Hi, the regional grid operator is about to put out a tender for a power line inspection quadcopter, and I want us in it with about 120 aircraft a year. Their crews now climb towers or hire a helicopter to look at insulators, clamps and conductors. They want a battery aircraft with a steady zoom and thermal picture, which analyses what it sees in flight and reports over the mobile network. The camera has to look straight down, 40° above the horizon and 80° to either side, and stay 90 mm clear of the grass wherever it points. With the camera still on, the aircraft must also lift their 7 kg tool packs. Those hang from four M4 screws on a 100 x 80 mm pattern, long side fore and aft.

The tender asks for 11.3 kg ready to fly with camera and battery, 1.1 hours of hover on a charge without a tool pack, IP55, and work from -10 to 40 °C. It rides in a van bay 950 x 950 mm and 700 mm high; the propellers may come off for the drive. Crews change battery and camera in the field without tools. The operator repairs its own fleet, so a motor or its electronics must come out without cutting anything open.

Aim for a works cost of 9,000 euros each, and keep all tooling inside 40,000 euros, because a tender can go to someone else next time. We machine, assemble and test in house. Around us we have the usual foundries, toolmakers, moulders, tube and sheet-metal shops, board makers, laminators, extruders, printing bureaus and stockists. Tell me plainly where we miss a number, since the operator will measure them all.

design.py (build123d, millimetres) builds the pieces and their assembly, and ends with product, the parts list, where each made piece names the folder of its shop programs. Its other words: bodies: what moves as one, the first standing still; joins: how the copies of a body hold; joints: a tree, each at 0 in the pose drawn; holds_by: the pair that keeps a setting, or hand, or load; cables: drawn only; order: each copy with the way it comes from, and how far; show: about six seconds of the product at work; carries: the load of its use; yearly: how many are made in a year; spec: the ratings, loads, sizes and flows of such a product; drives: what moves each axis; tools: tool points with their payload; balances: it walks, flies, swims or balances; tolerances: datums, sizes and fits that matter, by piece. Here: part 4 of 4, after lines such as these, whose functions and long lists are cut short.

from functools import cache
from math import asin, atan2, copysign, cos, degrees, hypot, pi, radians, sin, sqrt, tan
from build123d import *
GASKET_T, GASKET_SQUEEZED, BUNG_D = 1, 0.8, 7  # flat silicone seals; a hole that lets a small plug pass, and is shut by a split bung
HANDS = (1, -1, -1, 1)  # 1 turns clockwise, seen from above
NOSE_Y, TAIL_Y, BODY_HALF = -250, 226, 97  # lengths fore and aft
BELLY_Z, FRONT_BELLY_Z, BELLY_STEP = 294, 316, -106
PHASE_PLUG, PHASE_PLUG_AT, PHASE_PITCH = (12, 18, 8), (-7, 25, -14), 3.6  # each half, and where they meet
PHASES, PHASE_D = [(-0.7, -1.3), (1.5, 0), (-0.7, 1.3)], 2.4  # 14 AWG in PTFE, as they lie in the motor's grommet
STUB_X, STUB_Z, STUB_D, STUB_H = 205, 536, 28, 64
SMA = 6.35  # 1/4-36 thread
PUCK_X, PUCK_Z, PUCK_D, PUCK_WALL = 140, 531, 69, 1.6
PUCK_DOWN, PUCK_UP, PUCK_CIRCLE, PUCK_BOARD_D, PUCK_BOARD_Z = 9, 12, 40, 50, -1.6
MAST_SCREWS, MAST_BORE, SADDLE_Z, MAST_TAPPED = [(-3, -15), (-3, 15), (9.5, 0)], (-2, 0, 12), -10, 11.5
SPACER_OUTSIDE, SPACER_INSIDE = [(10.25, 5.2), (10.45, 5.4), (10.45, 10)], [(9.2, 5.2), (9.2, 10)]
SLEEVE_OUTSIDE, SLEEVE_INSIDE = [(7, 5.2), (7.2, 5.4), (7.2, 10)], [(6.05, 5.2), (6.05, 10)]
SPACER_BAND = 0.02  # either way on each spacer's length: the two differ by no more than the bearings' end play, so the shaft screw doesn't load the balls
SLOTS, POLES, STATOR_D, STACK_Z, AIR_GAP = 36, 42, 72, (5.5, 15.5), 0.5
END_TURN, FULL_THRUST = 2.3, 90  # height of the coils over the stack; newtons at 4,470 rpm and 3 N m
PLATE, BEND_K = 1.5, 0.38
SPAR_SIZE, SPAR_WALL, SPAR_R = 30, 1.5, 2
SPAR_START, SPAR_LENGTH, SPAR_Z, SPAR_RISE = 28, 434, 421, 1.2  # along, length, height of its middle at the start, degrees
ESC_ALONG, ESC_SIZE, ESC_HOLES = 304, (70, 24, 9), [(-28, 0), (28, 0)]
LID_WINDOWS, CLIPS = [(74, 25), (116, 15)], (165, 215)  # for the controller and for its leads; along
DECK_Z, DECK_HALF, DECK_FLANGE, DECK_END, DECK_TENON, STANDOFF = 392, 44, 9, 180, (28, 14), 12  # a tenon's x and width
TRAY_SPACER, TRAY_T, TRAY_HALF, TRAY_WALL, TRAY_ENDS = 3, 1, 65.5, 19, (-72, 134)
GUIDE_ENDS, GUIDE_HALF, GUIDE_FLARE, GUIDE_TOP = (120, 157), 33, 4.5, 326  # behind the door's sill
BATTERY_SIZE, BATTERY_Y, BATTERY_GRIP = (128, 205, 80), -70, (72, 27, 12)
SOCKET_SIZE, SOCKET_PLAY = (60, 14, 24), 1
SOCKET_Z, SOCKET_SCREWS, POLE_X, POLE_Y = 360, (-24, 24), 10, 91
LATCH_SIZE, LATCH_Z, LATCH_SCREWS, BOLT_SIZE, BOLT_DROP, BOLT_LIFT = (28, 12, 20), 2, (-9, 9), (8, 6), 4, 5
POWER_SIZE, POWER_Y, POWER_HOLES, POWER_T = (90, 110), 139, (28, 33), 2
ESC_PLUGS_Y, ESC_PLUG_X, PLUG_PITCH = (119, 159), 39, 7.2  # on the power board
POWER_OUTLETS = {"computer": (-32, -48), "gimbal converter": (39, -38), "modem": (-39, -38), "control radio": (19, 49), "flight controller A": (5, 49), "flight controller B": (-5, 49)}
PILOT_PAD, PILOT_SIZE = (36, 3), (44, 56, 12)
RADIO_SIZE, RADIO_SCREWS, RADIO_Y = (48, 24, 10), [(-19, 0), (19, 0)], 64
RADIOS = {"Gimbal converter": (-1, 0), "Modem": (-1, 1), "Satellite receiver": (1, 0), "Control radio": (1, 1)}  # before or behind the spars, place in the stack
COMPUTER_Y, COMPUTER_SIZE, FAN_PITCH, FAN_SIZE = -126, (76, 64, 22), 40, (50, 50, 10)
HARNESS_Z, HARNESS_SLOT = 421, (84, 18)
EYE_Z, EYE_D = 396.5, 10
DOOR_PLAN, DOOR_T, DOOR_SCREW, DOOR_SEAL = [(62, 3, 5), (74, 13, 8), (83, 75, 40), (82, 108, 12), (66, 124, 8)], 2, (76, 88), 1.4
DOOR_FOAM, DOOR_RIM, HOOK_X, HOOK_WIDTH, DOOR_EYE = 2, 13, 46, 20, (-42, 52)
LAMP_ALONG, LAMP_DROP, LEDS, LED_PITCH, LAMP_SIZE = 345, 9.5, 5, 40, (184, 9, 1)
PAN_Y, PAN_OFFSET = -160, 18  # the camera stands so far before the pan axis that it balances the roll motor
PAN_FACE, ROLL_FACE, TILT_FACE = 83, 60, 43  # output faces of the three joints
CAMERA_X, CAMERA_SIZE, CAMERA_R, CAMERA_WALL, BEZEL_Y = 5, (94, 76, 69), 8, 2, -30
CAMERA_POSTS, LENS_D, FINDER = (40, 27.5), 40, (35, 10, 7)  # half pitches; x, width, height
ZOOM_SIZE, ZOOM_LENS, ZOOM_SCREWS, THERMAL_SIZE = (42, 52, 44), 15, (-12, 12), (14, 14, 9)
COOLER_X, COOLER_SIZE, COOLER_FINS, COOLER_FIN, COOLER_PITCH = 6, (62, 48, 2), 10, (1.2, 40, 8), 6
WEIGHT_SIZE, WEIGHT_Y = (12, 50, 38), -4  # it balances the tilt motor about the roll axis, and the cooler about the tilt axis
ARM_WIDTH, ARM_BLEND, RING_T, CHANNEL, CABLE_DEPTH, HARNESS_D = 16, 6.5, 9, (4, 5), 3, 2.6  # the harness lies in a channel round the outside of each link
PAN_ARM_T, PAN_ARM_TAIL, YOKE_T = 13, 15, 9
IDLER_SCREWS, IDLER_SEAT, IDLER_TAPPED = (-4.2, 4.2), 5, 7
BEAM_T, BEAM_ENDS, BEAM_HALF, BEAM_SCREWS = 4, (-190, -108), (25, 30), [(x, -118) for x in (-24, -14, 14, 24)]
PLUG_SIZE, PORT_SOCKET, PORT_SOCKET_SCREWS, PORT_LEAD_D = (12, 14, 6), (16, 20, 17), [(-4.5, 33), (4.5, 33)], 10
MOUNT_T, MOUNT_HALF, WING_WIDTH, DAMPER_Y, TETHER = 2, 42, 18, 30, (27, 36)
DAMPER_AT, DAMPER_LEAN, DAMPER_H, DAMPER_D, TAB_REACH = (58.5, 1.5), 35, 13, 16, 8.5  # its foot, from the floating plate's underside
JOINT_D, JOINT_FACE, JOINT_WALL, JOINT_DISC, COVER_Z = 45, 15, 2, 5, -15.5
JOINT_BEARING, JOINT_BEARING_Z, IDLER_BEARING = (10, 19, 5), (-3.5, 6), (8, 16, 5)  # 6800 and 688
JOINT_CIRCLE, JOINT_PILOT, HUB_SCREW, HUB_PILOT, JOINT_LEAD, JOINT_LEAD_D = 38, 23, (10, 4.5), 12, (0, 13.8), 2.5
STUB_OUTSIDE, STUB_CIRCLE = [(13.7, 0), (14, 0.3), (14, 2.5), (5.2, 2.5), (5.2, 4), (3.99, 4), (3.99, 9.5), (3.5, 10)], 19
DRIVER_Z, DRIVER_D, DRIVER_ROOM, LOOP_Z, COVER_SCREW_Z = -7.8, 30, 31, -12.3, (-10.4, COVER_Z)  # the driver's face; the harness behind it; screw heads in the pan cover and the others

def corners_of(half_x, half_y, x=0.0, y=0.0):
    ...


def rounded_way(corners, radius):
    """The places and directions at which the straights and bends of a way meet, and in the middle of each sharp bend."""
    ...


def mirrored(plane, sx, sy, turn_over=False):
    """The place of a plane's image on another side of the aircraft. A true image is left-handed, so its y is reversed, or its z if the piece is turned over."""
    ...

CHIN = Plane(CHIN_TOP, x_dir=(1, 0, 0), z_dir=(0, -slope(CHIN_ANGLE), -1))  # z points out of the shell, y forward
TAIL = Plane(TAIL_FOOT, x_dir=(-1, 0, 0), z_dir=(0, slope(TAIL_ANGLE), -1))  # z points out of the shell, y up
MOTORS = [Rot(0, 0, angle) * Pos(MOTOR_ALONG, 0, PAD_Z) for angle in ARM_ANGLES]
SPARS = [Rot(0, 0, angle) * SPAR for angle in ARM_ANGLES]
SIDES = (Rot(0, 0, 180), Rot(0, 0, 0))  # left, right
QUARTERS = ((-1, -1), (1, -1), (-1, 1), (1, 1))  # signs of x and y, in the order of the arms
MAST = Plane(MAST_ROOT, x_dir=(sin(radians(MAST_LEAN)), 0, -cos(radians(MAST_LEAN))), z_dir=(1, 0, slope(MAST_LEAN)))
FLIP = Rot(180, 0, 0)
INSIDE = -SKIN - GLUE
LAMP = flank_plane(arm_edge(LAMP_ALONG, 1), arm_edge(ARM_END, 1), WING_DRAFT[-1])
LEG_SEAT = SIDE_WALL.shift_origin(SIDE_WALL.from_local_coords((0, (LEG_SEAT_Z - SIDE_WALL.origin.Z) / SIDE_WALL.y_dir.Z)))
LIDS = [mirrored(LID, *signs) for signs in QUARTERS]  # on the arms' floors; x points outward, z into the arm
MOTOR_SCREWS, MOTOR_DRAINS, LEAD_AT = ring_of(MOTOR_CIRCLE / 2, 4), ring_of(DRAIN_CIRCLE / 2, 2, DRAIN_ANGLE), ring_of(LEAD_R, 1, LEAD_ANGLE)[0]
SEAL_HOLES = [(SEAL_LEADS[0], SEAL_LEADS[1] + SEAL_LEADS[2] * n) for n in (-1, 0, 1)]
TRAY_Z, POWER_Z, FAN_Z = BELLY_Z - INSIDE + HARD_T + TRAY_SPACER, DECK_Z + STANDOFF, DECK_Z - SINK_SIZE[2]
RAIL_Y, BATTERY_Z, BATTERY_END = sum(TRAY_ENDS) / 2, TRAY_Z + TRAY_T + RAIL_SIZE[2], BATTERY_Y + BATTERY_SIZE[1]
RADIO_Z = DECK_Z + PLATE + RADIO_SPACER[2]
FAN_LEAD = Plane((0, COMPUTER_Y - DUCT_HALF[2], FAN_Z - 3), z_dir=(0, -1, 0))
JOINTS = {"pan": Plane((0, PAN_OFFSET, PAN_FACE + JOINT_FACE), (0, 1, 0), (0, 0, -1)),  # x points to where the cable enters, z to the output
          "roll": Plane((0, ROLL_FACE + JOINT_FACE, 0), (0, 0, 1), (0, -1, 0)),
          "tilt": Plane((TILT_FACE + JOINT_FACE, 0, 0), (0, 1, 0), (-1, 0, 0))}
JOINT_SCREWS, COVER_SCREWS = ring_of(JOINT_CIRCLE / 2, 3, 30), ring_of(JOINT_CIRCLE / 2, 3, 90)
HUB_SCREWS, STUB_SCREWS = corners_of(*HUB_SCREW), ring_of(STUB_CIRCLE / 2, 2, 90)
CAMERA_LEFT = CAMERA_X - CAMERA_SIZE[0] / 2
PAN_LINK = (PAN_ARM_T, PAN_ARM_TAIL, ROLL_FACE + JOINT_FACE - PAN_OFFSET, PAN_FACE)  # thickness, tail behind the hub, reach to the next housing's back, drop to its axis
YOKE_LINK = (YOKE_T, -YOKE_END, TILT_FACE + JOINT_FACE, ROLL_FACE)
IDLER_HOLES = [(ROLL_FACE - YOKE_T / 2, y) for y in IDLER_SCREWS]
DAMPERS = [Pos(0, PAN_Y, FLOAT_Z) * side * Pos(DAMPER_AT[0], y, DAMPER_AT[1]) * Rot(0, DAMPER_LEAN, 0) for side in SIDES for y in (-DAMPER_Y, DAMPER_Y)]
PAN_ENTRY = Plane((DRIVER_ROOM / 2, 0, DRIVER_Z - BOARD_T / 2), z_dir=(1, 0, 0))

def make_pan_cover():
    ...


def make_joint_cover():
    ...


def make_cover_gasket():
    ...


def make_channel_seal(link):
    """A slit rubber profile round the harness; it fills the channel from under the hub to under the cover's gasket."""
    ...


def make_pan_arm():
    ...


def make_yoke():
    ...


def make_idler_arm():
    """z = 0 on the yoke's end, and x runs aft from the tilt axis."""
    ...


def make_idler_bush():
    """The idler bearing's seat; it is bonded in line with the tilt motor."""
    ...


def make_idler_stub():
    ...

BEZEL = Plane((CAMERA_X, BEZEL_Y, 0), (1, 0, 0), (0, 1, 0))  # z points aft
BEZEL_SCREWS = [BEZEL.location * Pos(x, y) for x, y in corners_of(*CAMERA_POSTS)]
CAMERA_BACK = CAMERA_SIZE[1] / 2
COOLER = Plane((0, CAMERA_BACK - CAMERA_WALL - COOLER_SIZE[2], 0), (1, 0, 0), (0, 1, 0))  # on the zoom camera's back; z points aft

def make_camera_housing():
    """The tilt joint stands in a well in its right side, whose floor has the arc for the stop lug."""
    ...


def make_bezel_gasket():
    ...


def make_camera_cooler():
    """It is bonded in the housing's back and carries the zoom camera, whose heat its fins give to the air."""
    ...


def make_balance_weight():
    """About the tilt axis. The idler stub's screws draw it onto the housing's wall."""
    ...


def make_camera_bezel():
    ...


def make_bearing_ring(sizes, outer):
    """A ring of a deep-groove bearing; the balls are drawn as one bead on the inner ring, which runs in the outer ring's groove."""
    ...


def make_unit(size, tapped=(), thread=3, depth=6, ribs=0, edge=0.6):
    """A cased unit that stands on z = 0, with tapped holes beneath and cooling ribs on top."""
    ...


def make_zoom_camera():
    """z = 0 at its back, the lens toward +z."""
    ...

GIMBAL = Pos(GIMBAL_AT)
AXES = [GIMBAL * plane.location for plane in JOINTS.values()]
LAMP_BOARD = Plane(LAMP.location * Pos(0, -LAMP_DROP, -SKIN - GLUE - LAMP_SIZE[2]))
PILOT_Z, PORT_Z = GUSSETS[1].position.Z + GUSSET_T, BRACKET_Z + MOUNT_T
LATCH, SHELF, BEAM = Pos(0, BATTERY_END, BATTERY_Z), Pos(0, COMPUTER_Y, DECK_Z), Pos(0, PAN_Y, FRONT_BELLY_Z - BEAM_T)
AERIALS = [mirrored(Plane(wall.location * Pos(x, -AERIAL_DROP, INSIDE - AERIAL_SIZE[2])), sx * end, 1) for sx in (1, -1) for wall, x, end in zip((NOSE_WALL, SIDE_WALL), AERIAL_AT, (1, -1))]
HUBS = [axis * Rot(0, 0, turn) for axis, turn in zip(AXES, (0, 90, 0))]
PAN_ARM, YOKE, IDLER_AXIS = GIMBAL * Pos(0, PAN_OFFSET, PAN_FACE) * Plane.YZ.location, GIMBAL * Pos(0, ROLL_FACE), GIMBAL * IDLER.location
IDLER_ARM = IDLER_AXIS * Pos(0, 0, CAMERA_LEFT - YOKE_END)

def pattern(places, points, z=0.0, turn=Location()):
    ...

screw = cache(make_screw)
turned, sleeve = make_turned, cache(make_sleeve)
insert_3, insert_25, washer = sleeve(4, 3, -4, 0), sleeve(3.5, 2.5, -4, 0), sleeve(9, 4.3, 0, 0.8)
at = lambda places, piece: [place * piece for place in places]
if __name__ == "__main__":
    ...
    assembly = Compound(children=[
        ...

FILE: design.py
        *at(pattern(AXES[1:], JOINT_SCREWS, -RING_T, FLIP), screw("ISO10642", 2.5, 12)),  # Joint screw, thread lock
        *at([axis * Pos(0, 0, -carrier - GASKET_T) for axis, carrier in zip(AXES, (MOUNT_T, RING_T, RING_T))], make_cover_gasket()),  # Cover gasket
        AXES[0] * make_pan_cover(),  # Pan cover-1
        AXES[0] * PAN_ENTRY.location * sleeve(BUNG_D + 0.3, HARNESS_D, 0.3, 7),  # Pan bung-1
        *at(AXES[1:], make_joint_cover()),  # Joint cover
        *at([place for k, axis in enumerate(AXES) for place in pattern([axis], COVER_SCREWS, COVER_SCREW_Z[k > 0], FLIP)], screw("ISO10642", 2.5, 10)),  # Cover screw, nylon patch
        *at(pattern(HUBS[:1], HUB_SCREWS, JOINT_FACE + PAN_ARM_T), screw("ISO10642", 2.5, 16)),  # Pan hub screw, thread lock
        *at(pattern(HUBS[1:2], HUB_SCREWS, JOINT_FACE + YOKE_T), screw("ISO10642", 2.5, 12)),  # Roll hub screw, thread lock
        *at(pattern(HUBS[2:], HUB_SCREWS, JOINT_FACE + JOINT_DISC), screw("ISO10642", 2.5, 8)),  # Hub screw, thread lock
        PAN_ARM * make_pan_arm(),  # Pan arm-1
        PAN_ARM * make_channel_seal(PAN_LINK),  # Pan arm seal-1
        YOKE * make_yoke(),  # Yoke-1
        YOKE * make_channel_seal(YOKE_LINK),  # Yoke seal-1
        IDLER_ARM * make_idler_arm(),  # Idler arm-1
        *at(pattern([IDLER_ARM], IDLER_HOLES, IDLER_SEAT), screw("ISO4762", 2.5, 10)),  # Idler screw, thread lock
        IDLER_ARM * make_bearing_ring(IDLER_BEARING, True),  # Idler bearing outer ring-1
        IDLER_ARM * make_bearing_ring(IDLER_BEARING, False),  # Idler bearing inner ring-1
        IDLER_AXIS * make_idler_bush(),  # Idler bush-1
        IDLER_AXIS * make_idler_stub(),  # Idler stub-1
        *at(pattern([IDLER_AXIS], STUB_SCREWS, STUB_OUTSIDE[2][1]), screw("ISO10642", 2.5, 10)),  # Stub screw, thread lock
        GIMBAL * make_camera_housing(),  # Camera housing-1
        GIMBAL * BEZEL.location * make_bezel_gasket(),  # Bezel gasket-1
        GIMBAL * make_camera_bezel(),  # Camera bezel-1
        *at([GIMBAL * place for place in BEZEL_SCREWS], insert_25),  # Bezel insert
        *at([GIMBAL * place * Pos(0, 0, 5) for place in BEZEL_SCREWS], screw("ISO4762", 2.5, 10)),  # Bezel screw, thread lock
        GIMBAL * Pos(0, 2.2 - CAMERA_BACK, 0) * Rot(90, 0, 0) * sleeve(LENS_D, 0, 0, 1.5),  # Camera window-1
        GIMBAL * Pos(FINDER[0], 1.45 - CAMERA_BACK, 0) * Box(FINDER[1], 1.5, FINDER[2]),  # Thermal window-1
        GIMBAL * COOLER.location * make_camera_cooler(),  # Camera cooler-1
        GIMBAL * COOLER.location * FLIP * make_zoom_camera(),  # Zoom camera-1
        *at(pattern([GIMBAL * COOLER.location], [(x, 0) for x in ZOOM_SCREWS], COOLER_SIZE[2]), screw("ISO7380", 2.5, 6)),  # Zoom screw, thread lock
        GIMBAL * Pos(FINDER[0], CAMERA_WALL + 1.5 - CAMERA_BACK, 0) * Rot(-90, 0, 0) * make_unit(THERMAL_SIZE),  # Thermal camera-1
        GIMBAL * Pos(ZOOM_SIZE[0] / 2, 12, 0) * Rot(0, 90, 0) * make_unit((32, 40, 4)),  # Camera board-1
        GIMBAL * Pos(CAMERA_LEFT + CAMERA_WALL + WEIGHT_SIZE[0] / 2, 0, 0) * make_balance_weight(),  # Balance weight-1
    ])


# ---------------------------------------------------------------- the product

RED, GREY, BLACK, ANODISED = "#ee3438 paint", "#b4b6bc paint", "#2b2b2c paint", "#28282a anodised"
ARMS = ("front left", "front right", "rear left", "rear right")
PODS = ("Pod A-1", "Pod B-1", "Pod B-2", "Pod A-2")
PADS, SEALS = (tuple(pod.replace("Pod", name) for pod in PODS) for name in ("Pod pad", "Arm seal"))
PROPELLERS = ("Clockwise propeller-1", "Counter-clockwise propeller-1", "Counter-clockwise propeller-2", "Clockwise propeller-2")
COVERS, HOUSINGS = ((f"Pan {name}-1", f"Joint {name}-1", f"Joint {name}-2") for name in ("cover", "housing"))
LINKS = ("frame", "pan arm", "yoke", "camera")
X, Y, Z = Vector(1, 0, 0), Vector(0, 1, 0), Vector(0, 0, 1)


def copies(piece, count, group=0):
    """The names of one group of a piece's copies."""
    return [f"{piece}-{group * count + n + 1}" for n in range(count)]


def nth(k, *pieces):
    return [f"{piece}-{k + 1}" for piece in pieces]


def listed(vector):
    return [round(v, 4) for v in vector]


def made(name, material, finish, **words):
    return {name: {"folder": name.lower().replace(" ", "_"), "material": material, "finish": finish, **words}}


def bought(name, what, finish=None, **words):
    return {name: {"bought": what, **({"finish": finish} if finish else {}), **words}}


def fasteners(what, *names, finish="stainless steel"):
    return {name: {"bought": what, "finish": finish} for name in names}


def thread(size, start, end, x=0, y=0, male=False):
    return {"male": male, "d": size, "pitch": {2.5: 0.45, 3: 0.5, 4: 0.7, SMA: 0.706}[size], "from": [x, y, start], "to": [x, y, end]}


def held_to_length(bore, register):
    """A spacer's upper face is placed from its lower one; the register is the side that centres it."""
    (radius, low), (_, high) = bore
    return {"general": "ISO 2768-mK", "datums": [[radius + 0.5, 0, low], [register[-1][0], 0, (low + high) / 2]], "features": [{"at": [radius + 0.5, 0, high], "place": SPACER_BAND}]}


def tapped(points, size=3, depth=6):
    return [thread(size, 0, depth, x, y) for x, y in points]


SHEET, BAR, DARK, FLAKE = "aluminium 5052-H32", "aluminium 6061-T6", "#2b2b2c plastic", "#303134 zinc flake"
ROTOR_MOTOR = "frameless brushless motor 72 x 10, 36 slots, 42 poles, 110 rpm/V, 48 V 35 A, 1.75 N m"
GIMBAL_MOTOR = "frameless brushless gimbal motor 34 x 5, 12 slots, 14 poles, 12 V, 0.1 N m, varnished"
LATCH_UNIT = "spring bolt latch 28 x 20, 5 mm stroke, 6 N"
PIECES = {
    **made("Lower shell", "PC", GREY), **made("Upper skin", "PC", RED), **made("Leg", "PA6", GREY),
    **made("Hatch", "PA12", RED), **made("Pod pad A", "PA12", RED), **made("Pod pad B", "PA12", RED),
    **made("Nose panel", "PA12", "#9a9ba0 paint"), **made("Left cheek vent", "PA12", "#9a9ba0 paint"), **made("Right cheek vent", "PA12", "#9a9ba0 paint"),
    **{k: v for name in ("Battery door", "Pod A", "Pod B", "Mast", "Puck base", "Puck cap") for k, v in made(name, "PA12", GREY).items()},
    **{k: v for name in ("Puck stem", "Gimbal port", "Pan cover", "Joint cover", "Camera housing", "Camera bezel") for k, v in made(name, "PA12", BLACK).items()},
    **{k: v for name in ("Hatch frame", "Mast saddle", "Lid frame", "Arm seal A", "Arm seal B", "Air duct", "Battery guide", "Battery stop") for k, v in made(name, "PA12", "grey plastic").items()},
    **{k: v for name in ("Intake filter", "Door seal", "Battery pad", "Battery keeper", "Flight controller pad") for k, v in made(name, "foam", "black foam").items()},
    **{k: v for name in ("Duct gasket", "Cover gasket", "Bezel gasket") for k, v in made(name, "silicone", "black rubber").items()},
    **made("Sole", "rubber EPDM", "#8d8f94 rubber"), **made("Lamp lens", "acrylic", "#c02a30 plastic"), **made("Battery rail", "acetal (POM)", "white plastic"),
    **{k: v for name in ("Front bulkhead", "Rear bulkhead", "Gusset", "Deck", "Computer shelf", "Battery tray") for k, v in made(name, SHEET, "aluminium").items()},
    **{k: v for name in ("Nut strip", "Door nut", "Payload plate", "Gimbal hard point", "Leg plate", "Motor seat", "Bearing spacer", "Shaft spacer", "Joint spacer", "Idler bush", "Heat sink", "Dovetail") for k, v in made(name, BAR, "aluminium").items()},
    **{k: v for name in ("Motor base", "Motor bell", "Clamp plate", "Gimbal beam", "Pan housing", "Joint housing", "Joint hub", "Pan arm", "Yoke", "Idler arm", "Idler stub", "Camera cooler") for k, v in made(name, BAR, ANODISED).items()},
    **made("Damper bracket", SHEET, ANODISED), **made("Floating plate", SHEET, ANODISED), **made("Balance weight", "brass C360", "brass"),
    **made("Controller lid", BAR, GREY), **made("Lid gasket", "silicone", "grey rubber"),  # the gasket is cut from a heat-conducting grade
    **made("Motor shaft", "stainless steel 303", "stainless steel"), **made("Retainer", "stainless steel 303", "stainless steel"), **made("Rotor ring", "mild steel S235", BLACK),
    **made("Power board", "FR4", "green"), **made("Lamp board", "FR4", "white"), **made("Compass board", "FR4", "green"),

    **bought("Clockwise propeller", "carbon propeller 28 x 9.2 inch, clockwise", DARK, material="carbon fibre", grams=90),
    **bought("Counter-clockwise propeller", "carbon propeller 28 x 9.2 inch, counter-clockwise", DARK, material="carbon fibre", grams=90),
    **bought("Stator", ROTOR_MOTOR, "copper", grams=140),
    **bought("Rotor magnets", ROTOR_MOTOR, "nickel", grams=38),
    **bought("Gimbal stator", GIMBAL_MOTOR, "copper", grams=22),
    **bought("Gimbal rotor", GIMBAL_MOTOR, "steel", grams=12),
    **bought("Axis driver", "coated gimbal axis driver 12 V 2 A with 14 bit off-axis magnetic encoder, CAN", "green", grams=4),
    **bought("Encoder magnet", "encoder ring magnet 16 x 10 x 1.5", "nickel", grams=1.4),
    **bought("Gimbal controller", "potted three-axis gimbal controller 12 V 1 W, CAN", DARK, grams=10),
    **bought("Gimbal plug", "sealed blind-mate plug, 2 poles 10 A and 10 signal poles", DARK, grams=3),
    **bought("Gimbal socket", "sealed blind-mate socket, 2 poles 10 A and 10 signal poles", DARK, grams=8, threads=[thread(3, 0, -7.5, x, y) for x, y in PORT_SOCKET_SCREWS]),
    **bought("Zoom camera", "zoom camera block 4K, 12 V 4 W", DARK, grams=135, threads=tapped([(x, 0) for x in ZOOM_SCREWS], 2.5)),
    **bought("Thermal camera", "thermal camera core 256 x 192, 5 V 0.5 W", DARK, grams=4),
    **bought("Camera board", "camera interface module with inertial sensor, 12 V 1 W", "green", grams=8),
    **bought("Camera window", "coated glass window 40 x 1.5", "#55545a plastic", material="glass", grams=4.7),
    **bought("Thermal window", "germanium window 10 x 7 x 1.5", "#a8a8a8 plastic", material="glass", grams=1),
    **bought("Pilot camera", "sealed pilot's camera 12 V 1 W", DARK, grams=8),
    **bought("Damper", "silicone vibration damper 16 x 13, M3 both ends", "black rubber", material="silicone", grams=4, threads=[thread(3, 0, 5), thread(3, DAMPER_H, DAMPER_H - 5)]),
    **bought("Speed controller", "potted speed controller 12S 60 A, sensorless, with plug-in leads", DARK, grams=42, threads=tapped(ESC_HOLES, 2.5, 5)),
    **bought("Flight controller", "flight controller with two inertial sensors and barometer, 5 V 2.5 W", "white plastic", grams=55),
    **bought("Computer", "sealed analysis computer 12 V 15 W", "aluminium", grams=160, threads=tapped(corners_of(FAN_PITCH / 2, FAN_PITCH / 2), depth=9)),
    **bought("Fan", "fan 50 x 50 x 10, 12 V 1.2 W, IP55", DARK, grams=18),
    **{name: {"bought": what, "finish": "aluminium", "grams": 28} for name, what in
       zip(RADIOS, ("potted DC converter 36 to 60 V in, 12 V 10 A out, current-limited", "4G/5G modem 12 V 4 W", "dual-antenna RTK satellite receiver 5 V 1 W", "control radio 12 V 2 W"))},
    **bought("Radio antenna", "self-adhesive film dipole 2.4 GHz, 50 ohm", DARK, grams=1),
    **bought("Modem antenna", "self-adhesive film antenna for 4G/5G, 50 ohm", DARK, grams=1),
    **bought("Backup receiver", "satellite receiver module with patch antenna, 3.3 V", "#c9b79c plastic", grams=12),
    **bought("Stub antenna", "helical satellite antenna 28 x 64, SMA", DARK, grams=25, threads=[thread(SMA, 0, 8)]),
    **bought("Antenna jack", "SMA jack, 50 ohm", "brass", grams=5, threads=[thread(SMA, 0, 7, male=True)]),
    **bought("Battery", "semi-solid lithium battery 12S 44.4 V 27 Ah with protection board, fuse and thermistor", "#33363b plastic", grams=4200,
             threads=[{**thread(3, 0, 0), "from": [x, BATTERY_SIZE[1], LATCH_Z + LATCH_SIZE[2] / 2], "to": [x, BATTERY_SIZE[1] - 6, LATCH_Z + LATCH_SIZE[2] / 2]} for x in LATCH_SCREWS]),
    **bought("Battery socket", "keyed anti-spark battery socket 60 V 150 A", "yellow plastic", grams=30, threads=tapped([(x, 0) for x in SOCKET_SCREWS])),
    **bought("Latch case", LATCH_UNIT, DARK, grams=7), **bought("Latch bolt", LATCH_UNIT, "aluminium", grams=7),
    **bought("Arm spar", "square tube 30 x 30 x 1.5, high-modulus carbon with a glass ply inside and out, 200 GPa, cut to 434", DARK, material="carbon fibre", grams=118),
    **bought("Gusset rivet", "sealed blind rivet 3.2 x 8, stainless", "stainless steel", grams=0.5, set=True),
    **bought("Tab rivet", "sealed blind rivet 3.2 x 7, stainless", "stainless steel", grams=0.5, set=True),
    **bought("Breather", "membrane vent plug 6.4", DARK, grams=1),
    **bought("Drain valve", "one-way drain plug 6.4", DARK, grams=1),
    **bought("Vent membrane", "self-adhesive ePTFE vent 7.5 x 19, IP67", DARK, grams=0.1),
    **bought("Keeper film", "self-adhesive polyester slip film 8 x 0.25", "white plastic", material="PET", grams=0.3, flexible=True),
    **bought("Hatch seal", "silicone foam seal strip 4 x 1.6", "black foam", material="foam", grams=2),
    **{k: v for name in ("Pan arm seal", "Yoke seal") for k, v in bought(name, "slit EPDM profile 4.4 x 5", "black rubber", material="rubber EPDM", grams=2).items()},
    **bought("Lead sleeve", "insulating sleeve 2.4 x 1.8 x 6.5", "black plastic", material="PVC", grams=0.1),
    **{name: {"bought": what, "finish": "black rubber", "material": "rubber EPDM", "grams": 0.5} for name, what in {
        "Grommet": "grommet 8 x 6", "Bulkhead grommet": "oval grommet 84 x 18", "Sleeve bung": "split cable bung 10 x 5.4", "Fan bung": "split grommet 7 x 1.6", "Pan bung": "split cable bung 7 x 2.6"}.items()},
    **bought("Cable clip", "adhesive cable clip 24 x 14", DARK, material="PA6", grams=1),
    **bought("Motor plug", "keyed three-pole plug 60 A", "yellow plastic", grams=4), **bought("Motor socket", "keyed three-pole socket 60 A", "yellow plastic", grams=4),
    **bought("Wave washer", "wave washer 10.1 x 12.9, 1.3 high when free, 40 N at 0.65", "stainless steel", grams=0.1),  # drawn flat at its fitted height
    **fasteners("ISO7089 M4", "Leg washer"), **fasteners("ISO10511 M3", "Tether nut", finish=FLAKE), **fasteners("ISO2338 3x30", "Seat pin"),
    **bought("Hatch washer", "sealing washer 7 x 3.2 x 1, rubber lip in a stainless ring", "stainless steel", grams=0.2),
    **bought("Door washer", "sealing washer 9 x 4.3 x 0.8, rubber lip in a stainless ring", "stainless steel", grams=0.3),
    **bought("Tray spacer", "spacer 7 x 3.2 x 3", "aluminium", grams=0.3),
    **bought("Radio spacer", "aluminium spacer 12 x 4.3 x 11", "aluminium", grams=2.9),
    **bought("Shim", "shim ring 12 x 15 x 1", "stainless steel", grams=0.2),
    **bought("Clip shim", "shim ring DIN 988 10 x 16 x 0.5, spring-hard", "stainless steel", grams=0.5),
    **bought("Thumb screw", "captive knurled thumb screw M4 x 22 with nylon patch", "stainless steel", grams=8, threads=[thread(4, -14.5, -22, male=True)]),
    **bought("Retaining washer", "nylon retaining washer for M4, 6.4 x 3 x 0.5", "white plastic", material="PA6", grams=0.02, flexible=True),
    **bought("Lock screw", "knurled thumb screw M3 x 20 with dog point and nylon patch", FLAKE, grams=3.5, threads=[thread(3, 0, -14.5, male=True)]),
    **bought("Tether screw", "shoulder screw ISO 7379 4 x 20, M3", FLAKE, grams=3, threads=[thread(3, 0, -7, male=True)]),
    **{k: v for size, kind in ((6801, "Motor"), (6800, "Joint"), (688, "Idler")) for k, v in fasteners(f"BEARING {size}", f"{kind} bearing outer ring", f"{kind} bearing inner ring").items()},
    **fasteners("DIN6799 9", "Hub clip"), **fasteners("STANDOFF M3x12", "Board standoff"), **fasteners("TAPPING 2.2x9.5", "Puck screw"),
    **fasteners("INSERT M3x4", "Hatch insert", "Lug insert", "Duct insert", "Guide insert", "Port insert", "Lock insert", finish="brass"), **fasteners("INSERT M3x6", "Mast insert", finish="brass"),
    **fasteners("INSERT M2.5x4", "Lid insert", "Bezel insert", finish="brass"),
    **fasteners("ISO7380 M3x6", "Socket screw, thread lock"), **fasteners("ISO7380 M3x8", "Hatch screw, nylon patch", "Shelf screw, nylon patch", "Board screw, thread lock"),
    **fasteners("ISO7380 M3x16", "Latch screw, thread lock"), **fasteners("ISO7380 M3x25", "Radio screw, thread lock"), **fasteners("ISO4762 M3x8", "Pod screw, nylon patch"),
    **fasteners("ISO10642 M3x8", "Nose screw, nylon patch", "Lug screw, nylon patch"), **fasteners("ISO10642 M3x10", "Rail screw, thread lock", "Dovetail screw, thread lock"),
    **fasteners("ISO4762 M3x20", "Mast screw, nylon patch"), **fasteners("ISO4762 M3x35", "Fan screw, thread lock"),
    **fasteners("ISO10642 M2.5x8", "Controller screw, thread lock", "Lid screw, nylon patch"), **fasteners("ISO7380 M4x6", "Payload screw, nylon patch"),
    **fasteners("ISO7380 M4x12", "Leg screw, nylon patch"), **fasteners("ISO7380 M4x10", "Beam screw, nylon patch"), **fasteners("ISO4762 M4x12", "Motor screw, thread lock"), **fasteners("ISO10642 M4x10", "Shaft screw, thread lock"),
    **{name: {"bought": what, "finish": FLAKE} for what, names in {
        "ISO4762 M3x16": ["Propeller screw, thread lock"], "ISO7380 M3x8": ["Port screw, thread lock"], "ISO7380 M3x6": ["Damper screw, thread lock"], "ISO7380 M2.5x6": ["Zoom screw, thread lock"],
        "ISO10642 M2.5x6": ["Pan joint screw, thread lock"], "ISO10642 M2.5x8": ["Hub screw, thread lock"], "ISO10642 M2.5x10": ["Stub screw, thread lock", "Cover screw, nylon patch"],
        "ISO10642 M2.5x12": ["Joint screw, thread lock", "Roll hub screw, thread lock"], "ISO10642 M2.5x16": ["Pan hub screw, thread lock"],
        "ISO4762 M2.5x10": ["Idler screw, thread lock", "Bezel screw, thread lock"]}.items() for name in names},
}


def rotor_parts(k):
    return [*nth(k, "Motor shaft", "Shaft spacer", "Motor bell", "Rotor ring", "Rotor magnets", "Shim", "Retainer", "Shaft screw, thread lock", "Clamp plate"), PROPELLERS[k],
            *copies("Motor bearing inner ring", 2, k), *copies("Propeller screw, thread lock", 4, k)]


def joint_screws(k):
    return copies("Joint screw, thread lock", 3, k - 1) if k else copies("Pan joint screw, thread lock", 3)


def hub_screws(k):
    return copies(("Pan hub", "Roll hub", "Hub")[k] + " screw, thread lock", 4)


def carried(k):
    """The parts of a gimbal joint that stay with its housing."""
    return [HOUSINGS[k], COVERS[k], *nth(k, "Gimbal stator", "Joint spacer", "Lead sleeve", "Axis driver", "Cover gasket"), *copies("Joint bearing outer ring", 2, k), *joint_screws(k), *copies("Cover screw, nylon patch", 3, k)]


def driven(k):
    return [*nth(k, "Joint hub", "Gimbal rotor", "Wave washer", "Clip shim", "Hub clip", "Encoder magnet"), *copies("Joint bearing inner ring", 2, k), *hub_screws(k)]


BODIES = {
    "frame": ["Lower shell-1"],
    **{f"{arm} rotor": rotor_parts(k) for k, arm in enumerate(ARMS)},
    "pan arm": ["Pan arm-1", "Pan arm seal-1", *driven(0), *carried(1)],
    "yoke": [*nth(0, "Yoke", "Yoke seal", "Idler arm", "Idler bush", "Idler bearing outer ring"), *copies("Idler screw, thread lock", 2), *driven(1), *carried(2)],
    "camera": [*nth(0, "Camera housing", "Camera bezel", "Bezel gasket", "Camera window", "Thermal window", "Camera cooler", "Zoom camera", "Thermal camera", "Camera board", "Balance weight", "Idler stub", "Idler bearing inner ring"),
               *copies("Stub screw, thread lock", 2), *copies("Bezel insert", 4), *copies("Bezel screw, thread lock", 4), *copies("Zoom screw, thread lock", 2), *driven(2)],
    "latch bolt": ["Latch bolt-1"],
}


def joined(how, host, *parts):
    return [[part, host, how] for part in parts]


def joins():
    # The bearings' thin outer rings slide into their seats with retaining compound, which heat lets go
    # Tapped plates are drawn onto the shell by waxed screws through their own holes while the bond sets; the skins' rims are bonded in the trimming fixture
    shell, skin_1, walls = "Lower shell-1", "Upper skin-1", nth(0, "Front bulkhead", "Rear bulkhead")
    out = joined("glue", shell, skin_1, *walls, *SEALS, *nth(0, "Payload plate", "Gimbal hard point", "Left cheek vent", "Right cheek vent", "Pilot camera", "Breather", "Drain valve", "Air duct", "Battery guide"),
                 *copies("Lamp lens", 4), *copies("Lamp board", 4), *copies("Nut strip", 2), *copies("Door nut", 2), *copies("Leg plate", 2), *copies("Lid frame", 4), *copies("Radio antenna", 2), *copies("Modem antenna", 2))
    out += joined("glue", skin_1, "Hatch frame-1", *PADS, *SEALS, *copies("Mast saddle", 2))
    out += joined("glue", skin_1, *copies("Mast", 2))  # bedded in silicone under their screws
    out += joined("glue", "Hatch frame-1", "Hatch seal-1") + joined("press", "Hatch frame-1", *copies("Hatch insert", 10)) + joined("press", "Nose panel-1", *copies("Lug insert", 2))
    out += joined("glue", "Battery door-1", "Door seal-1") + joined("press", "Deck-1", *copies("Board standoff", 8)) + joined("glue", "Deck-1", *walls, *copies("Battery keeper", 2))
    out += joined("glue", "Flight controller pad-1", "Gusset-2", "Flight controller-1") + joined("glue", "Gimbal port-1", "Gimbal controller-1", "Gimbal plug-1")
    out += joined("press", "Gimbal port-1", "Lock insert-1", *copies("Port insert", 4)) + joined("press", "Gimbal hard point-1", "Sleeve bung-1") + joined("press", "Pan cover-1", "Pan bung-1")
    out += joined("glue", walls[1], "Battery tray-1") + joined("press", "Battery guide-1", *copies("Guide insert", 2))
    out += joined("press", "Air duct-1", *copies("Duct insert", 4)) + joined("snap", "Air duct-1", "Fan bung-1")
    for k, wall in enumerate(walls):
        out += joined("snap", wall, f"Bulkhead grommet-{k + 1}") + joined("glue", wall, *copies("Arm spar", 2, k), *copies("Leg plate", 2)) + joined("glue", f"Leg-{k + 1}", *copies("Sole", 2, k))
        out += joined("glue", f"Battery stop-{k + 1}", walls[0], f"Battery pad-{k + 1}") + [[*nth(k, "Keeper film", "Battery keeper"), "glue"], [*nth(k, "Retaining washer", "Thumb screw"), "press"]]
        out += joined("press", f"Mast-{k + 1}", *copies("Mast insert", 3, k)) + joined("glue", f"Mast-{k + 1}", *nth(k, "Antenna jack", "Puck stem"))
        out += joined("glue", ("Left", "Right")[k] + " cheek vent-1", f"Vent membrane-{k + 1}")
        out += [[*nth(k, "Puck base", "Puck stem"), "glue"], [*nth(k, "Backup receiver", "Compass board"), "solder"]]
        out += [[*nth(k, "Puck cap", "Puck base"), "glue"]]  # a bead of silicone in the screwed seam
    for k in range(4):
        spar, seat = nth(k, "Arm spar", "Motor seat")
        out += joined("glue", spar, seat, SEALS[k], *copies("Gusset", 2), *copies("Cable clip", 2, k)) + joined("stake", spar, *copies("Gusset rivet", 4, k), *copies("Tab rivet", 2, k))
        out += [*joined("glue", PADS[k], seat, f"Motor socket-{k + 1}"), [f"Seat pin-{k + 1}", seat, "glue"], [*nth(k, "Motor plug", "Motor socket"), "press"]]
        out += [[*nth(k, "Grommet", "Motor base"), "snap"], [*nth(k, "Stator", "Motor base"), "glue"], [*nth(k, "Rotor magnets", "Rotor ring"), "glue"]]
        out += [[*nth(k, "Motor shaft", "Motor bell"), "press"], [*nth(k, "Rotor ring", "Motor bell"), "glue"], *joined("glue", f"Motor base-{k + 1}", *copies("Motor bearing outer ring", 2, k))]
        out += joined("press", f"Lid frame-{k + 1}", *copies("Lid insert", 4, k)) + [[*nth(k, "Lid gasket", "Controller lid"), "glue"]]
    for k in range(3):
        out += joined("glue", HOUSINGS[k], *nth(k, "Gimbal stator", "Lead sleeve", "Axis driver"), *copies("Joint bearing outer ring", 2, k))
        out += [*joined("glue", f"Joint hub-{k + 1}", *nth(k, "Gimbal rotor", "Encoder magnet")), [*nth(k, "Hub clip", "Joint hub"), "snap"]]
    out += joined("glue", "Pan arm-1", "Pan arm seal-1") + joined("glue", "Yoke-1", "Yoke seal-1") + joined("glue", "Idler bush-1", "Idler bearing outer ring-1", "Idler arm-1")
    out += joined("press", "Camera bezel-1", *copies("Bezel insert", 4)) + joined("glue", "Camera bezel-1", *nth(0, "Camera window", "Thermal window", "Thermal camera"))
    return out + joined("glue", "Zoom camera-1", "Camera board-1") + joined("glue", "Camera housing-1", "Camera cooler-1")


def put(names, way=None, travel=40, *further):
    """A step of the assembly: where it comes from, and the further moves that lead outside."""
    names = [names] if isinstance(names, str) else list(names)
    if way is None:
        return {"put": names}
    if further:
        return {"put": names, "path": [listed(way.normalized() * travel), *map(listed, further)]}
    return {"put": names, "from": listed(way.normalized()), "travel": travel}


def group(name, *steps):
    return {"group": name, "steps": list(steps)}


def normal(place):
    return Plane(place).z_dir


def bearing(kind, n):
    return [f"{kind} bearing outer ring-{n}", f"{kind} bearing inner ring-{n}"]


def motor_steps(k):
    n = k + 1
    return [group(f"bell {n}", put(f"Motor bell-{n}"), put(f"Motor shaft-{n}", Z), put(f"Rotor ring-{n}", -Z), put(f"Rotor magnets-{n}", -Z)),
            group(f"motor {n}", put(f"Motor base-{n}"), put(f"Grommet-{n}", -Z), put(bearing("Motor", 2 * n), -Z), put(nth(k, "Bearing spacer", "Shaft spacer"), -Z), put(bearing("Motor", 2 * n - 1), -Z), put(f"Stator-{n}", Z),
                  put(f"@bell {n}", Z), put(f"Shim-{n}", -Z), put(f"Retainer-{n}", -Z), put(f"Shaft screw, thread lock-{n}", -Z)),
            put(f"@motor {n}", Z), put(copies("Motor screw, thread lock", 4, k), -Z, 50), put(f"Motor plug-{n}", Plane(MOTORS[k]).x_dir, 8, -Z * 40),
            put(PODS[k], -Z, 50), put(copies("Pod screw, nylon patch", 2, k), -Z, 50)]


def joint_steps(k):
    n, out = k + 1, normal(AXES[k])
    return [group(f"hub {n}", put(f"Joint hub-{n}"), put(f"Gimbal rotor-{n}", -out)),
            group(f"joint {n}", put(HOUSINGS[k]), put(bearing("Joint", 2 * n), -out), put(f"Joint spacer-{n}", -out), put(bearing("Joint", 2 * n - 1), -out), put(f"Lead sleeve-{n}", -out), put(f"Gimbal stator-{n}", out),
                  put(f"@hub {n}", out), put(f"Wave washer-{n}", -out), put(f"Clip shim-{n}", -out), put(f"Hub clip-{n}", -Plane(AXES[k]).x_dir), put(f"Encoder magnet-{n}", -out))]


def closed(k):
    """A joint is screwed to its carrier, and gets its driver and cover."""
    return [put(names, -normal(AXES[k])) for names in (joint_screws(k), f"Axis driver-{k + 1}", f"Cover gasket-{k + 1}", COVERS[k], copies("Cover screw, nylon patch", 3, k))]


def gimbal_steps():
    return [*joint_steps(0), *joint_steps(1), *joint_steps(2),
            group("bezel", put("Camera bezel-1"), put(copies("Bezel insert", 4), Y), put(nth(0, "Camera window", "Thermal window"), -Y), put("Thermal camera-1", Y)),
            group("zoom", put("Zoom camera-1"), put("Camera board-1", X)),
            group("camera", put("Camera housing-1"), put("Camera cooler-1", -Y, 90), put("@joint 3", X), put(hub_screws(2), -X, 110), put("Balance weight-1", X, 8, -Y * 80), put("Idler stub-1", -X), put(copies("Stub screw, thread lock", 2), -X),
                  put("@zoom", -Y, 80), put(copies("Zoom screw, thread lock", 2), Y), put("Bezel gasket-1", -Y), put("@bezel", -Y), put(copies("Bezel screw, thread lock", 4), Y, 80)),
            group("bush", put("Idler bush-1"), put(bearing("Idler", 1), X)), group("idler", put("Idler arm-1"), put("@bush", X)),
            group("yoke", put("Yoke-1"), put("Yoke seal-1", X + Y), put("@joint 2", Y), put(hub_screws(1), -Y, 90), put("@camera", -X, 150), *closed(2), put("@idler", -X), put(copies("Idler screw, thread lock", 2), -X)),
            group("pan arm", put("Pan arm-1"), put("Pan arm seal-1", Y + Z), put("@joint 1", Z), put(hub_screws(0), -Z, 120), put("@yoke", -Y, 160), *closed(1)),
            group("port", put("Gimbal port-1"), put(copies("Port insert", 4), -Z), put("Lock insert-1", X), put("Gimbal controller-1", -Z), put("Gimbal plug-1", Y), put("Damper bracket-1", -Z), put(copies("Port screw, thread lock", 4), -Z)),
            group("gimbal", put("Floating plate-1"), *(step for k, place in enumerate(DAMPERS) for step in (put(f"Damper-{k + 1}", normal(place)), put(f"Damper screw, thread lock-{2 * k + 2}", -normal(place)))),
                  put("@pan arm", -Z), *closed(0), put("Pan bung-1", Y), put("@port", Z), *(put(f"Damper screw, thread lock-{2 * k + 1}", normal(place)) for k, place in enumerate(DAMPERS)),
                  put(copies("Tether screw", 2), Z), put(copies("Tether nut", 2), -Z, 8, Y * 60))]


def spar_steps(k):
    n, spar = k + 1, Plane(SPARS[k])
    return group(f"spar {n}", put(f"Arm spar-{n}"), put(f"Motor seat-{n}", spar.x_dir), put(f"Seat pin-{n}", spar.y_dir), put(SEALS[k], -spar.x_dir, SPAR_LENGTH + 10), put(copies("Cable clip", 2, k), -Z))


def core_steps():
    walls = [normal(side * LEG_SEAT.location) for side in SIDES]
    return [*map(spar_steps, range(4)),
            group("cross", put("Gusset-1"), *(put(f"@spar {k + 1}", Z, 60) for k in range(4)), put("Gusset-2", Z),
                  *(put(copies("Gusset rivet", 2, 2 * k + top), normal(SPARS[k]) * (2 * top - 1)) for k in range(4) for top in (0, 1))),
            group("deck", put("Deck-1"), put(copies("Board standoff", 8), -Z), put(copies("Battery keeper", 2), -Z), put(copies("Keeper film", 2), -Z)),
            group("front bulkhead", put("Front bulkhead-1"), put(["Battery socket-1", *copies("Battery stop", 2)], Y), put(copies("Battery pad", 2), Y), put(["Bulkhead grommet-1", *copies("Socket screw, thread lock", 2)], -Y)),
            group("guide", put("Battery guide-1"), put(copies("Guide insert", 2), Z)),
            group("core", put("Payload plate-1"), put(copies("Tray spacer", 4), Z), put("Battery tray-1", Z), put(copies("Battery rail", 2), Z), put(copies("Rail screw, thread lock", 4), Z),
                  put("Rear bulkhead-1", Y, 100), put("Bulkhead grommet-2", Y), put("@guide", Y), put(copies("Rail screw, thread lock", 2, 2), Z), put("@deck", Y, 300), put("@front bulkhead", -Y),
                  *(put(f"Leg plate-{k + 1}", walls[k]) for k in range(2)), put("@cross", Z, 80), *(put(copies("Tab rivet", 2, k), Plane(SPARS[k]).y_dir * HANDS[k], 20, Z * 60) for k in range(4)),
                  put("Power board-1", Z, 60), put(copies("Board screw, thread lock", 4), Z))]


def avionics_steps():
    """All these go in, and come out again, through the hatch."""
    return [group("computer", put("Computer-1"), put("Computer shelf-1", -Z), put("Heat sink-1", -Z), put("Fan-1", -Z), put(copies("Fan screw, thread lock", 4), -Z)),
            put("Duct gasket-1", Z, 47, Y * 5, Z * 60), put("@computer", Z, 47, Y * 5, Z * 80), put(copies("Shelf screw, nylon patch", 4), Z, 90),
            put(copies("Radio spacer", 4), Z, 80), put(nth(0, "Gimbal converter", "Satellite receiver"), Z, 80), put(nth(0, "Modem", "Control radio"), Z, 80), put(copies("Radio screw, thread lock", 4), Z, 80),
            put("Flight controller pad-1", Z), put("Flight controller-1", Z)]


def lid_steps(k):
    n, inward = k + 1, normal(LIDS[k])
    return [group(f"lid {n}", put(f"Controller lid-{n}"), put(f"Lid gasket-{n}", inward), put(f"Speed controller-{n}", inward), put(copies("Controller screw, thread lock", 2, k), -inward)),
            put(f"@lid {n}", -inward, 50), put(copies("Lid screw, nylon patch", 4, k), -inward)]

def mast_steps(k):
    n, root = k + 1, normal(SIDES[k] * MAST.location)
    return [group(f"compass {n}", put(f"Compass board-{n}"), put(f"Backup receiver-{n}", Z)),
            group(f"puck {n}", put(f"Puck base-{n}"), put(f"Puck stem-{n}", -Z), put(f"@compass {n}", Z), put(f"Puck cap-{n}", Z), put(copies("Puck screw", 3, k), -Z)),
            group(f"mast {n}", put(f"Mast-{n}"), put(copies("Mast insert", 3, k), -root), put(f"Antenna jack-{n}", Z), put(f"Stub antenna-{n}", Z), put(f"@puck {n}", Z, 90))]


def order():
    walls, roots = ([normal(side * plane.location) for side in SIDES] for plane in (LEG_SEAT, MAST))
    lamps = [normal(mirrored(LAMP, *signs)) for signs in QUARTERS]
    return [
        put("Lower shell-1"), put([*copies("Nut strip", 2), *copies("Door nut", 2), "Gimbal hard point-1"], Z, 160), put("Pilot camera-1", Y, 20, Z * 80), put(nth(0, "Breather", "Drain valve", "Sleeve bung"), -Z),
        put([*copies("Radio antenna", 2), *copies("Modem antenna", 2)], Z, 80),
        group("duct", put("Air duct-1"), put(copies("Duct insert", 4), Z), put("Fan bung-1", -Y, 80)), put("@duct", Z, 120),
        *(step for k, side in enumerate(("Left", "Right")) for step in (group(f"vent {k + 1}", put(f"{side} cheek vent-1"), put(f"Vent membrane-{k + 1}", Y)), put(f"@vent {k + 1}", -Y, 160))),
        *(step for k in range(4) for step in (group(f"lid frame {k + 1}", put(f"Lid frame-{k + 1}"), put(copies("Lid insert", 4, k), -normal(LIDS[k]))), put(f"@lid frame {k + 1}", Z, 80))),
        *(step for k in range(4) for step in (put(f"Lamp board-{k + 1}", -lamps[k], 6, Z * 60), put(f"Lamp lens-{k + 1}", lamps[k]))),
        *core_steps(), put("@core", Z, 160), put(copies("Payload screw, nylon patch", 4), -Z),
        *(step for k in range(2) for step in (
            group(f"leg {k + 1}", put(f"Leg-{k + 1}"), put(copies("Sole", 2, k), -Z)),
            put(f"@leg {k + 1}", walls[k], 60, -Z * 100), put(copies("Leg washer", 4, k), walls[k]), put(copies("Leg screw, nylon patch", 4, k), walls[k]))),
        put(PADS, Z, 60), put(copies("Motor socket", 4), -Z),
        *mast_steps(0), *mast_steps(1),
        group("hatch frame", put("Hatch frame-1"), put(copies("Hatch insert", 10), Z), put("Hatch seal-1", Z)),
        group("top", put("Upper skin-1"), put("@hatch frame", -Z, 80),
              *(step for k in range(2) for step in (put(f"Mast saddle-{k + 1}", -roots[k], 70), put(f"@mast {k + 1}", roots[k], 70), put(copies("Mast screw, nylon patch", 3, k), -roots[k], 70)))),
        put("@top", Z, 80), *avionics_steps(), put("Hatch-1", Z), put(copies("Hatch washer", 10), Z), put(copies("Hatch screw, nylon patch", 10), Z),
        *(step for k in range(4) for step in lid_steps(k)),
        *(step for k in range(4) for step in motor_steps(k)),
        group("beam", put("Gimbal beam-1"), put(nth(0, "Dovetail", "Gimbal socket"), -Z), put(copies("Dovetail screw, thread lock", 4), Z)), put("@beam", -Z, 60), put(copies("Beam screw, nylon patch", 4), -Z, 60),
        put("Intake filter-1", -Y, 160), group("nose", put("Nose panel-1"), put(copies("Lug insert", 2), -Z)), put("@nose", -Y, 160), put(copies("Nose screw, nylon patch", 4), CHIN.z_dir, 80), put(copies("Lug screw, nylon patch", 2), -Z),
        *gimbal_steps(), put("@gimbal", -Y, 200), put("Lock screw-1", X, 22, -Y * 160),
        put("Battery-1", Y, 320), put(nth(0, "Latch case", "Latch bolt"), Z, BOLT_LIFT, Y * 100), put(copies("Latch screw, thread lock", 2), Y, 80),
        group("door", put("Battery door-1"), put("Door seal-1", -TAIL.z_dir), put(copies("Retaining washer", 2), -TAIL.z_dir)), put("@door", TAIL.y_dir, 5, TAIL.z_dir * 60),
        put(copies("Door washer", 2), TAIL.z_dir), put(copies("Thumb screw", 2), TAIL.z_dir),
        *(step for k in range(4) for step in (put(PROPELLERS[k], Z), put(f"Clamp plate-{k + 1}", Z), put(copies("Propeller screw, thread lock", 4, k), Z))),
    ]


def lead(diameter, finish, corners, body="frame"):
    """A cable along straights, bent at a little over three diameters."""
    return {"d": diameter, "finish": f"{finish} rubber", "through": [[body, listed(at), listed(way)] for at, way in rounded_way(corners, 3.3 * diameter)]}


def arm_cables(k):
    """The leads slide in their clips, and their bows in the side bay pay out enough to lower the controller through its window."""
    (sx, sy), top, hand = QUARTERS[k], POWER_Z + POWER_T, HANDS[k]
    on = lambda place, *point: (place * Pos(*point)).position
    plug_y, (plug_x, plug_side, plug_z), end = ESC_PLUGS_Y[sy > 0], PHASE_PLUG_AT, ESC_SIZE[0] / 2
    clips = lambda lane: [on(SPARS[k], along - SPAR_START, -hand * lane, -SPAR_SIZE / 2 - 7) for along in (CLIPS[0] - 18, CLIPS[1] + 12)]
    to_controller = lambda lane: [*clips(lane), *(on(LIDS[k], -end - run, -hand * lane, 5) for run in (30, 0))]

    def from_board(y, lane):
        bay = [] if sy > 0 else [(sx * (97 + lane), 96, 388), (sx * (97 + lane), 0, 366), (sx * (97 + lane), -76, 392)]
        return [(sx * ESC_PLUG_X, y, top), (sx * ESC_PLUG_X, y, 424), (sx * 60, y, 424), (sx * 72, y, 396), *bay]
    out = [lead(3.2, colour, [*from_board(plug_y + side * sy * PLUG_PITCH / 2, lane), *to_controller(lane)]) for colour, side, lane in (("red", 1, -5.5), ("black", -1, -1.5))]
    out.append(lead(2, "white", [(sx * PILOT_SIZE[0] / 2, sy * 14, 444), (sx * 32, sy * 14, 444), (sx * 47, sy * 14, 440), (sx * 70, sy * 14, 397), (sx * 98, sy * 76, 397), *to_controller(3)]))
    lamp = mirrored(LAMP_BOARD, sx, sy)
    out.append(lead(1.6, "grey", [*from_board(POWER_Y + sy * 4, 7), *clips(7), *(on(lamp, 8 - LAMP_SIZE[0] / 2, -sx * sy * y, z) for y, z in ((8, -12), (0, -7), (0, 0)))]))
    for n, (colour, (dx, dy), (y, z)) in enumerate(zip(("red", "yellow", "black"), PHASES, SEAL_HOLES)):
        pin, rear, front, (x1, y1) = plug_side + PHASE_PITCH * (n - 1), plug_x - PHASE_PLUG[0], plug_x + PHASE_PLUG[0], LEAD_AT
        beside = [on(LIDS[k], *point) for point in ((end, PHASE_PITCH * (n - 1), 4.5), (end + 18 - 2 * n, PHASE_PITCH * (n - 1), 4.5), (end + 40 - 6 * n, y, 4.5))]
        out.append(lead(PHASE_D, colour, [*beside, *(on(MOTORS[k], *point) for point in ((-115 - 4 * n, y, z), (-60, y, z), (-35, y, z + 5 - 2 * n), (rear - 4, pin, plug_z), (rear, pin, plug_z)))]))
        out.append(lead(PHASE_D, colour, [on(MOTORS[k], *point) for point in ((front, pin, plug_z), (x1 + dx, y1 + dy, plug_z), (x1 + dx, y1 + dy, STACK_Z[0] - END_TURN))]))
    return out


def mast_cables(k):
    sx, side, level = 2 * k - 1, SIDES[k], RADIO_Z + RADIO_SIZE[2] / 2
    up = lambda x, y, z: (side * Pos(x, sx * y, z)).position
    bore = lambda y, z: (side * MAST.location * Pos(MAST_BORE[0], sx * y, z)).position
    coax = [up(RADIO_SIZE[0] / 2, 72, level), up(30, 72, level), up(40, 74, 404.3), up(72, 74, 404.3), bore(1.8, -55), bore(1.8, 44), up(176, 1.8, 497), up(STUB_X, 0, 517), up(STUB_X, 0, STUB_Z - 12)]
    sensor = lambda y: [up(PILOT_SIZE[0] / 2, y - 10.4, 444), up(32, y - 10.4, 444), up(47, y - 10.4, 439), bore(y - 2, -30), bore(y - 2, 44),
                        up(170, y, 497), up(163, y, 504), up(PUCK_X, y, 517.5), up(PUCK_X, y, PUCK_Z + PUCK_BOARD_Z)]
    return [lead(2.5, "brown", coax), lead(1.6, "red", sensor(-0.9)), lead(1.6, "black", sensor(0.9))]


def body_cables():
    board, pilot, end, side = POWER_Z + POWER_T, PILOT_Z + PILOT_PAD[1] + PILOT_SIZE[2] / 2, PILOT_SIZE[1] / 2, RADIO_SIZE[0] / 2
    lower, upper, stack, high, low = (RADIO_Z + share * RADIO_SIZE[2] for share in (0.5, 1.5, 2, 2.2, -0.65))
    front, roof, face = COMPUTER_Y - COMPUTER_SIZE[1] / 2, DECK_Z + PLATE + COMPUTER_SIZE[2], RADIO_Y + RADIO_SIZE[1] / 2
    outlet = lambda name: [(POWER_OUTLETS[name][0], POWER_Y + POWER_OUTLETS[name][1], z) for z in (board, high)]
    under_spars = lambda x: [(x, 66, low), (x, -66, low)]
    to_computer = lambda x: [(x, -100, high), (x, -114, high), (x, -114, roof)]
    to_aerial = lambda k: [(AERIALS[k] * Pos(0, 0, -14)).position + Z * 22, *((AERIALS[k] * Pos(0, 0, z)).position for z in (-14, 0))]
    to_gimbal = lambda sx: [(sx * 50, -98, 336), *((sx * 1.35, BEAM_SCREWS[0][1], z) for z in (336, FRONT_BELLY_Z - BEAM_T))]
    out = [lead(6, colour, [(4 * sx, -75.5, SOCKET_Z + SOCKET_SIZE[1] / 2), (4 * sx, -75.5, 399.5), (4 * sx, 30, 399.5), (sx * POLE_X, POLE_Y, POWER_Z - 3)]) for colour, sx in (("red", -1), ("black", 1))]
    out += [lead(2, "red", [*outlet(f"flight controller {rail}"), (x, 44, high), (x, 44, pilot), (x, end, pilot)]) for rail, x in (("A", 5), ("B", -5))]
    out += [lead(2.4, "red", [*outlet("computer"), (-28, 66, high), *under_spars(-28), (-28, -66, high), *to_computer(-28)]),
            lead(2, "grey", [*outlet("modem"), (-35, 84, upper), (-35, 66, upper), *under_spars(-35), (-35, -66, upper), (-side, -66, upper)]),
            lead(2, "grey", [*outlet("control radio"), (19, 110, high), (34, 84, upper), (34, 70, upper), (side, 70, upper)]),
            lead(2, "red", [*outlet("gimbal converter"), (38, 86, HARNESS_Z), (38, 66, HARNESS_Z), *under_spars(38), (31, -66, lower), (side, -66, lower)])]
    out += [lead(2, "white", [(12, 58, stack), (12, 58, pilot), (12, end, pilot)]),
            lead(2, "white", [(0, RADIO_Y - RADIO_SIZE[1] / 2, lower), (0, 44, lower), (0, 44, pilot), (0, end, pilot)]),
            lead(2.4, "white", [(-6, -end, pilot), (-6, -48, pilot), (-6, -66, high), *to_computer(-6)]),
            lead(2.4, "blue", [(6, -face, upper), (6, -86, upper), *to_computer(6)])]
    out += [lead(1.8, "brown", way) for way in (
        [(side, 60, upper), (31, 60, upper), *under_spars(28), (28, -66, high), (28, -110, high), *to_aerial(0)],
        [(-12, face, upper), (-12, 98, upper), (-54, 104, upper), (-54, 170, 408), *to_aerial(1)],
        [(-12, -face, upper), (-12, -92, upper), (-48, -150, upper), *to_aerial(2)],
        [(side, -60, upper), (34, -60, upper), *under_spars(32)[::-1], (32, 66, high), (32, 80, high), (54, 104, upper), (54, 170, 408), *to_aerial(3)])]
    out += [lead(2, "black", [(14, front, 404), (14, -190, 404), (0, -210, EYE_Z), (0, NOSE_Y + 24.5, EYE_Z)]),
            lead(1.6, "black", [(0, front, 402), (0, -175, 402), (0, -175, FAN_LEAD.origin.Z), (0, COMPUTER_Y - FAN_SIZE[1] / 2, FAN_LEAD.origin.Z)]),
            lead(HARNESS_D, "red", [(-side, -60, lower), (-33, -60, lower), (-33, -76, 417), (-33, -88, 417), (-50, -98, 412), *to_gimbal(-1)]),
            lead(HARNESS_D, "black", [(COMPUTER_SIZE[0] / 2, -100, 405), (50, -100, 405), *to_gimbal(1)])]
    eye, anchor = TAIL.from_local_coords((*DOOR_EYE, DOOR_SEAL + 8)), (TRAY_T - TRAY_HALF - 3.9, GUIDE_TOP - 6)
    return out + [{**lead(1.5, "black", [eye + X * 3, (-40, eye.Y, eye.Z), (anchor[0] + 3, 160, anchor[1]), (anchor[0], 150, anchor[1]), (anchor[0], BATTERY_END, anchor[1])]), "finish": "black nylon cord"}]  # it keeps the door with the aircraft


def gimbal_cables():
    """A pair of 22 AWG and micro-coaxial cores, loose in a silicone sleeve, run from driver to driver. In each joint they are free from the socket round a bow and through the shaft to the link's channel."""
    at = lambda place, *point: (place * Pos(*point)).position
    y, bend = PAN_Y, 8
    out = [lead(HARNESS_D, "black", [(-10.5, y + 23, PORT_Z + 6), (-10.5, y + 56, PORT_Z + 6), at(AXES[0], 56, 0, PAN_ENTRY.origin.Z), at(AXES[0], DRIVER_D / 2, 0, PAN_ENTRY.origin.Z)])]
    for k, (place, link) in enumerate(((PAN_ARM, PAN_LINK), (YOKE, YOKE_LINK), (None, None))):
        bow = rounded_way([at(AXES[k], -10, 0, LOOP_Z), at(AXES[k], 0, 0, LOOP_Z), at(AXES[k], 0, 0, 0)], bend)[:-1]
        marks = [(at(AXES[k], 0, 0, z), normal(AXES[k])) for z in (16, TILT_FACE + JOINT_FACE - ZOOM_SIZE[0] / 2 - 4)]
        if link:
            thickness, _, reach, drop = link
            way = [at(place, x, z, 0) for x, z in ((0, -CABLE_DEPTH), (reach + RING_T - CABLE_DEPTH, -CABLE_DEPTH), (reach + RING_T - CABLE_DEPTH, DRIVER_D / 2 - 0.5 - drop))]
            marks = rounded_way([at(AXES[k], 0, 0, 0), *way[:2]], bend)[1:-1] + rounded_way(way, thickness + ARM_BLEND - CABLE_DEPTH)[1:]
        out.append({"d": HARNESS_D, "finish": "black rubber", "through": [[LINKS[k + side], listed(point), listed(way)] for side, run in enumerate((bow, marks)) for point, way in run]})
        out.append(lead(1.6, "red", [at(AXES[k], *JOINT_LEAD, DRIVER_Z), at(AXES[k], *JOINT_LEAD, 4.5)], LINKS[k]))
    return out + [lead(1.2, "black", [at(GIMBAL, *point) for point in ((32, -25.5, 5), (32, 6, 5), (ZOOM_SIZE[0] / 2 + 4, 6, 5))], "camera")]


# Supply rails
#   44.4 V, 29 A in hover and 140 A at most: battery (own fuse and switch-off) > anti-spark socket > 8 AWG pair > power board > XT60 and 14 AWG pair > each 60 A speed controller > three phase leads > socket and plug > stator.
#   12 V A, 3 A, fused, 1.9 A drawn: power board > modem and computer; the computer passes it on to the fan and the pilot's camera.
#   12 V B, 3 A, fused, 0.6 A drawn: power board > control radio, and through a fuse of their own > lamps.
#   12 V for the gimbal, 10 A, 6.6 A at most: power board (own fuse) > gimbal converter > gimbal socket and plug > gimbal controller > three 2 A drivers and the cameras.
#   5 V, 1 A, one from each 12 V rail: power board > flight controller > satellite receiver and the two compass boards.
# Signals
#   Power board (a nineteenth of the battery's voltage, on the third core of each 5 V lead) > flight controller.
#   Flight controller > each speed controller (pulse and telemetry), compass boards (I2C and serial), satellite receiver, control radio and computer.
#   Coaxial cables: stub antennas > satellite receiver, radio antennas > control radio, modem antennas > modem.
#   Computer > gimbal socket and plug > gimbal controller > pan, roll and tilt driver (each with its encoder and motor lead) > camera board, zoom and thermal camera. Pilot's camera and modem > computer.
# Each small lead holds several cores, supply and return among them; the plugs at their ends, and the one between camera board and zoom camera, are not drawn
# There are no brakes. The motors are armed and cut over the radio or the modem; drawing the battery parts everything from the supply.
product = {
    "name": "Power line inspection quadcopter drone",
    "yearly": 120,
    "pieces": PIECES,
    "bodies": BODIES,
    "joins": joins(),
    "tolerances": {"Bearing spacer": held_to_length(SPACER_INSIDE, SPACER_OUTSIDE), "Shaft spacer": held_to_length(SLEEVE_INSIDE, SLEEVE_INSIDE)},
    "joints": [*({"name": f"{arm} rotor", "type": "hinge", "on": "frame", "moves": f"{arm} rotor", "at": listed(MOTORS[k].position + Z * 8), "axis": [0, 0, -HANDS[k]]} for k, arm in enumerate(ARMS)),
               *({"name": name, "type": "hinge", "on": LINKS[k], "moves": LINKS[k + 1], "at": listed((AXES[k] * Pos(0, 0, 5)).position), "axis": listed(normal(AXES[k])), "range": reach}
                 for k, (name, reach) in enumerate({"pan": [-90, 90], "roll": [-45, 45], "tilt": [-120, 45]}.items())),
               {"name": "battery latch", "type": "slide", "on": "frame", "moves": "latch bolt", "at": listed(LATCH.position + Vector(0, LATCH_SIZE[1] / 2, LATCH_SIZE[2] / 2)), "axis": [0, 0, 1], "range": [0, BOLT_LIFT],
                "holds_by": nth(0, "Latch case", "Latch bolt")}],
    "drives": [*({"joint": f"{arm} rotor", "by": nth(k, "Stator", "Rotor magnets"), "rated": 1.75, "peak": 3, "speed": 26800} for k, arm in enumerate(ARMS)),
               *({"joint": name, "by": nth(k, "Gimbal stator", "Gimbal rotor"), "rated": 0.1, "peak": 0.2, "speed": 120} for k, name in enumerate(JOINTS))],
    "tools": [{"on": "Payload plate-1", "at": [0, 0, BELLY_Z - INSIDE], "payload_kg": 7}],
    "carries": [{"on": ["Payload plate-1"], "newtons": 70}],
    "balances": True,  # it flies
    "cables": [*(cable for k in range(4) for cable in arm_cables(k)), *mast_cables(0), *mast_cables(1), *body_cables(), *gimbal_cables()],
    "order": order(),
    "show": [{"move": {**{f"{arm} rotor": 720 * (k + 1) for arm in ARMS}, **pose}, "seconds": 1.2, "steady": True} for k, pose in enumerate((
        {"tilt": -30}, {"pan": 70, "tilt": 20}, {"pan": 0, "roll": 30, "tilt": -90}, {"pan": -70, "roll": -30, "tilt": -45}, {"pan": 0, "roll": 0, "tilt": 0}))],
    "spec": {"grams": 11300, "volts": 44.4, "watts": 1290, "run_hours": 1.1, "ip": 55, "use": "outdoor", "celsius": [-10, 40],
             "loads": [{"on": pod, "newtons": FULL_THRUST, "way": [0, 0, 1], "at": listed(motor.position)} for pod, motor in zip(copies("Motor seat", 4), MOTORS)]},  # each rotor's full thrust
}
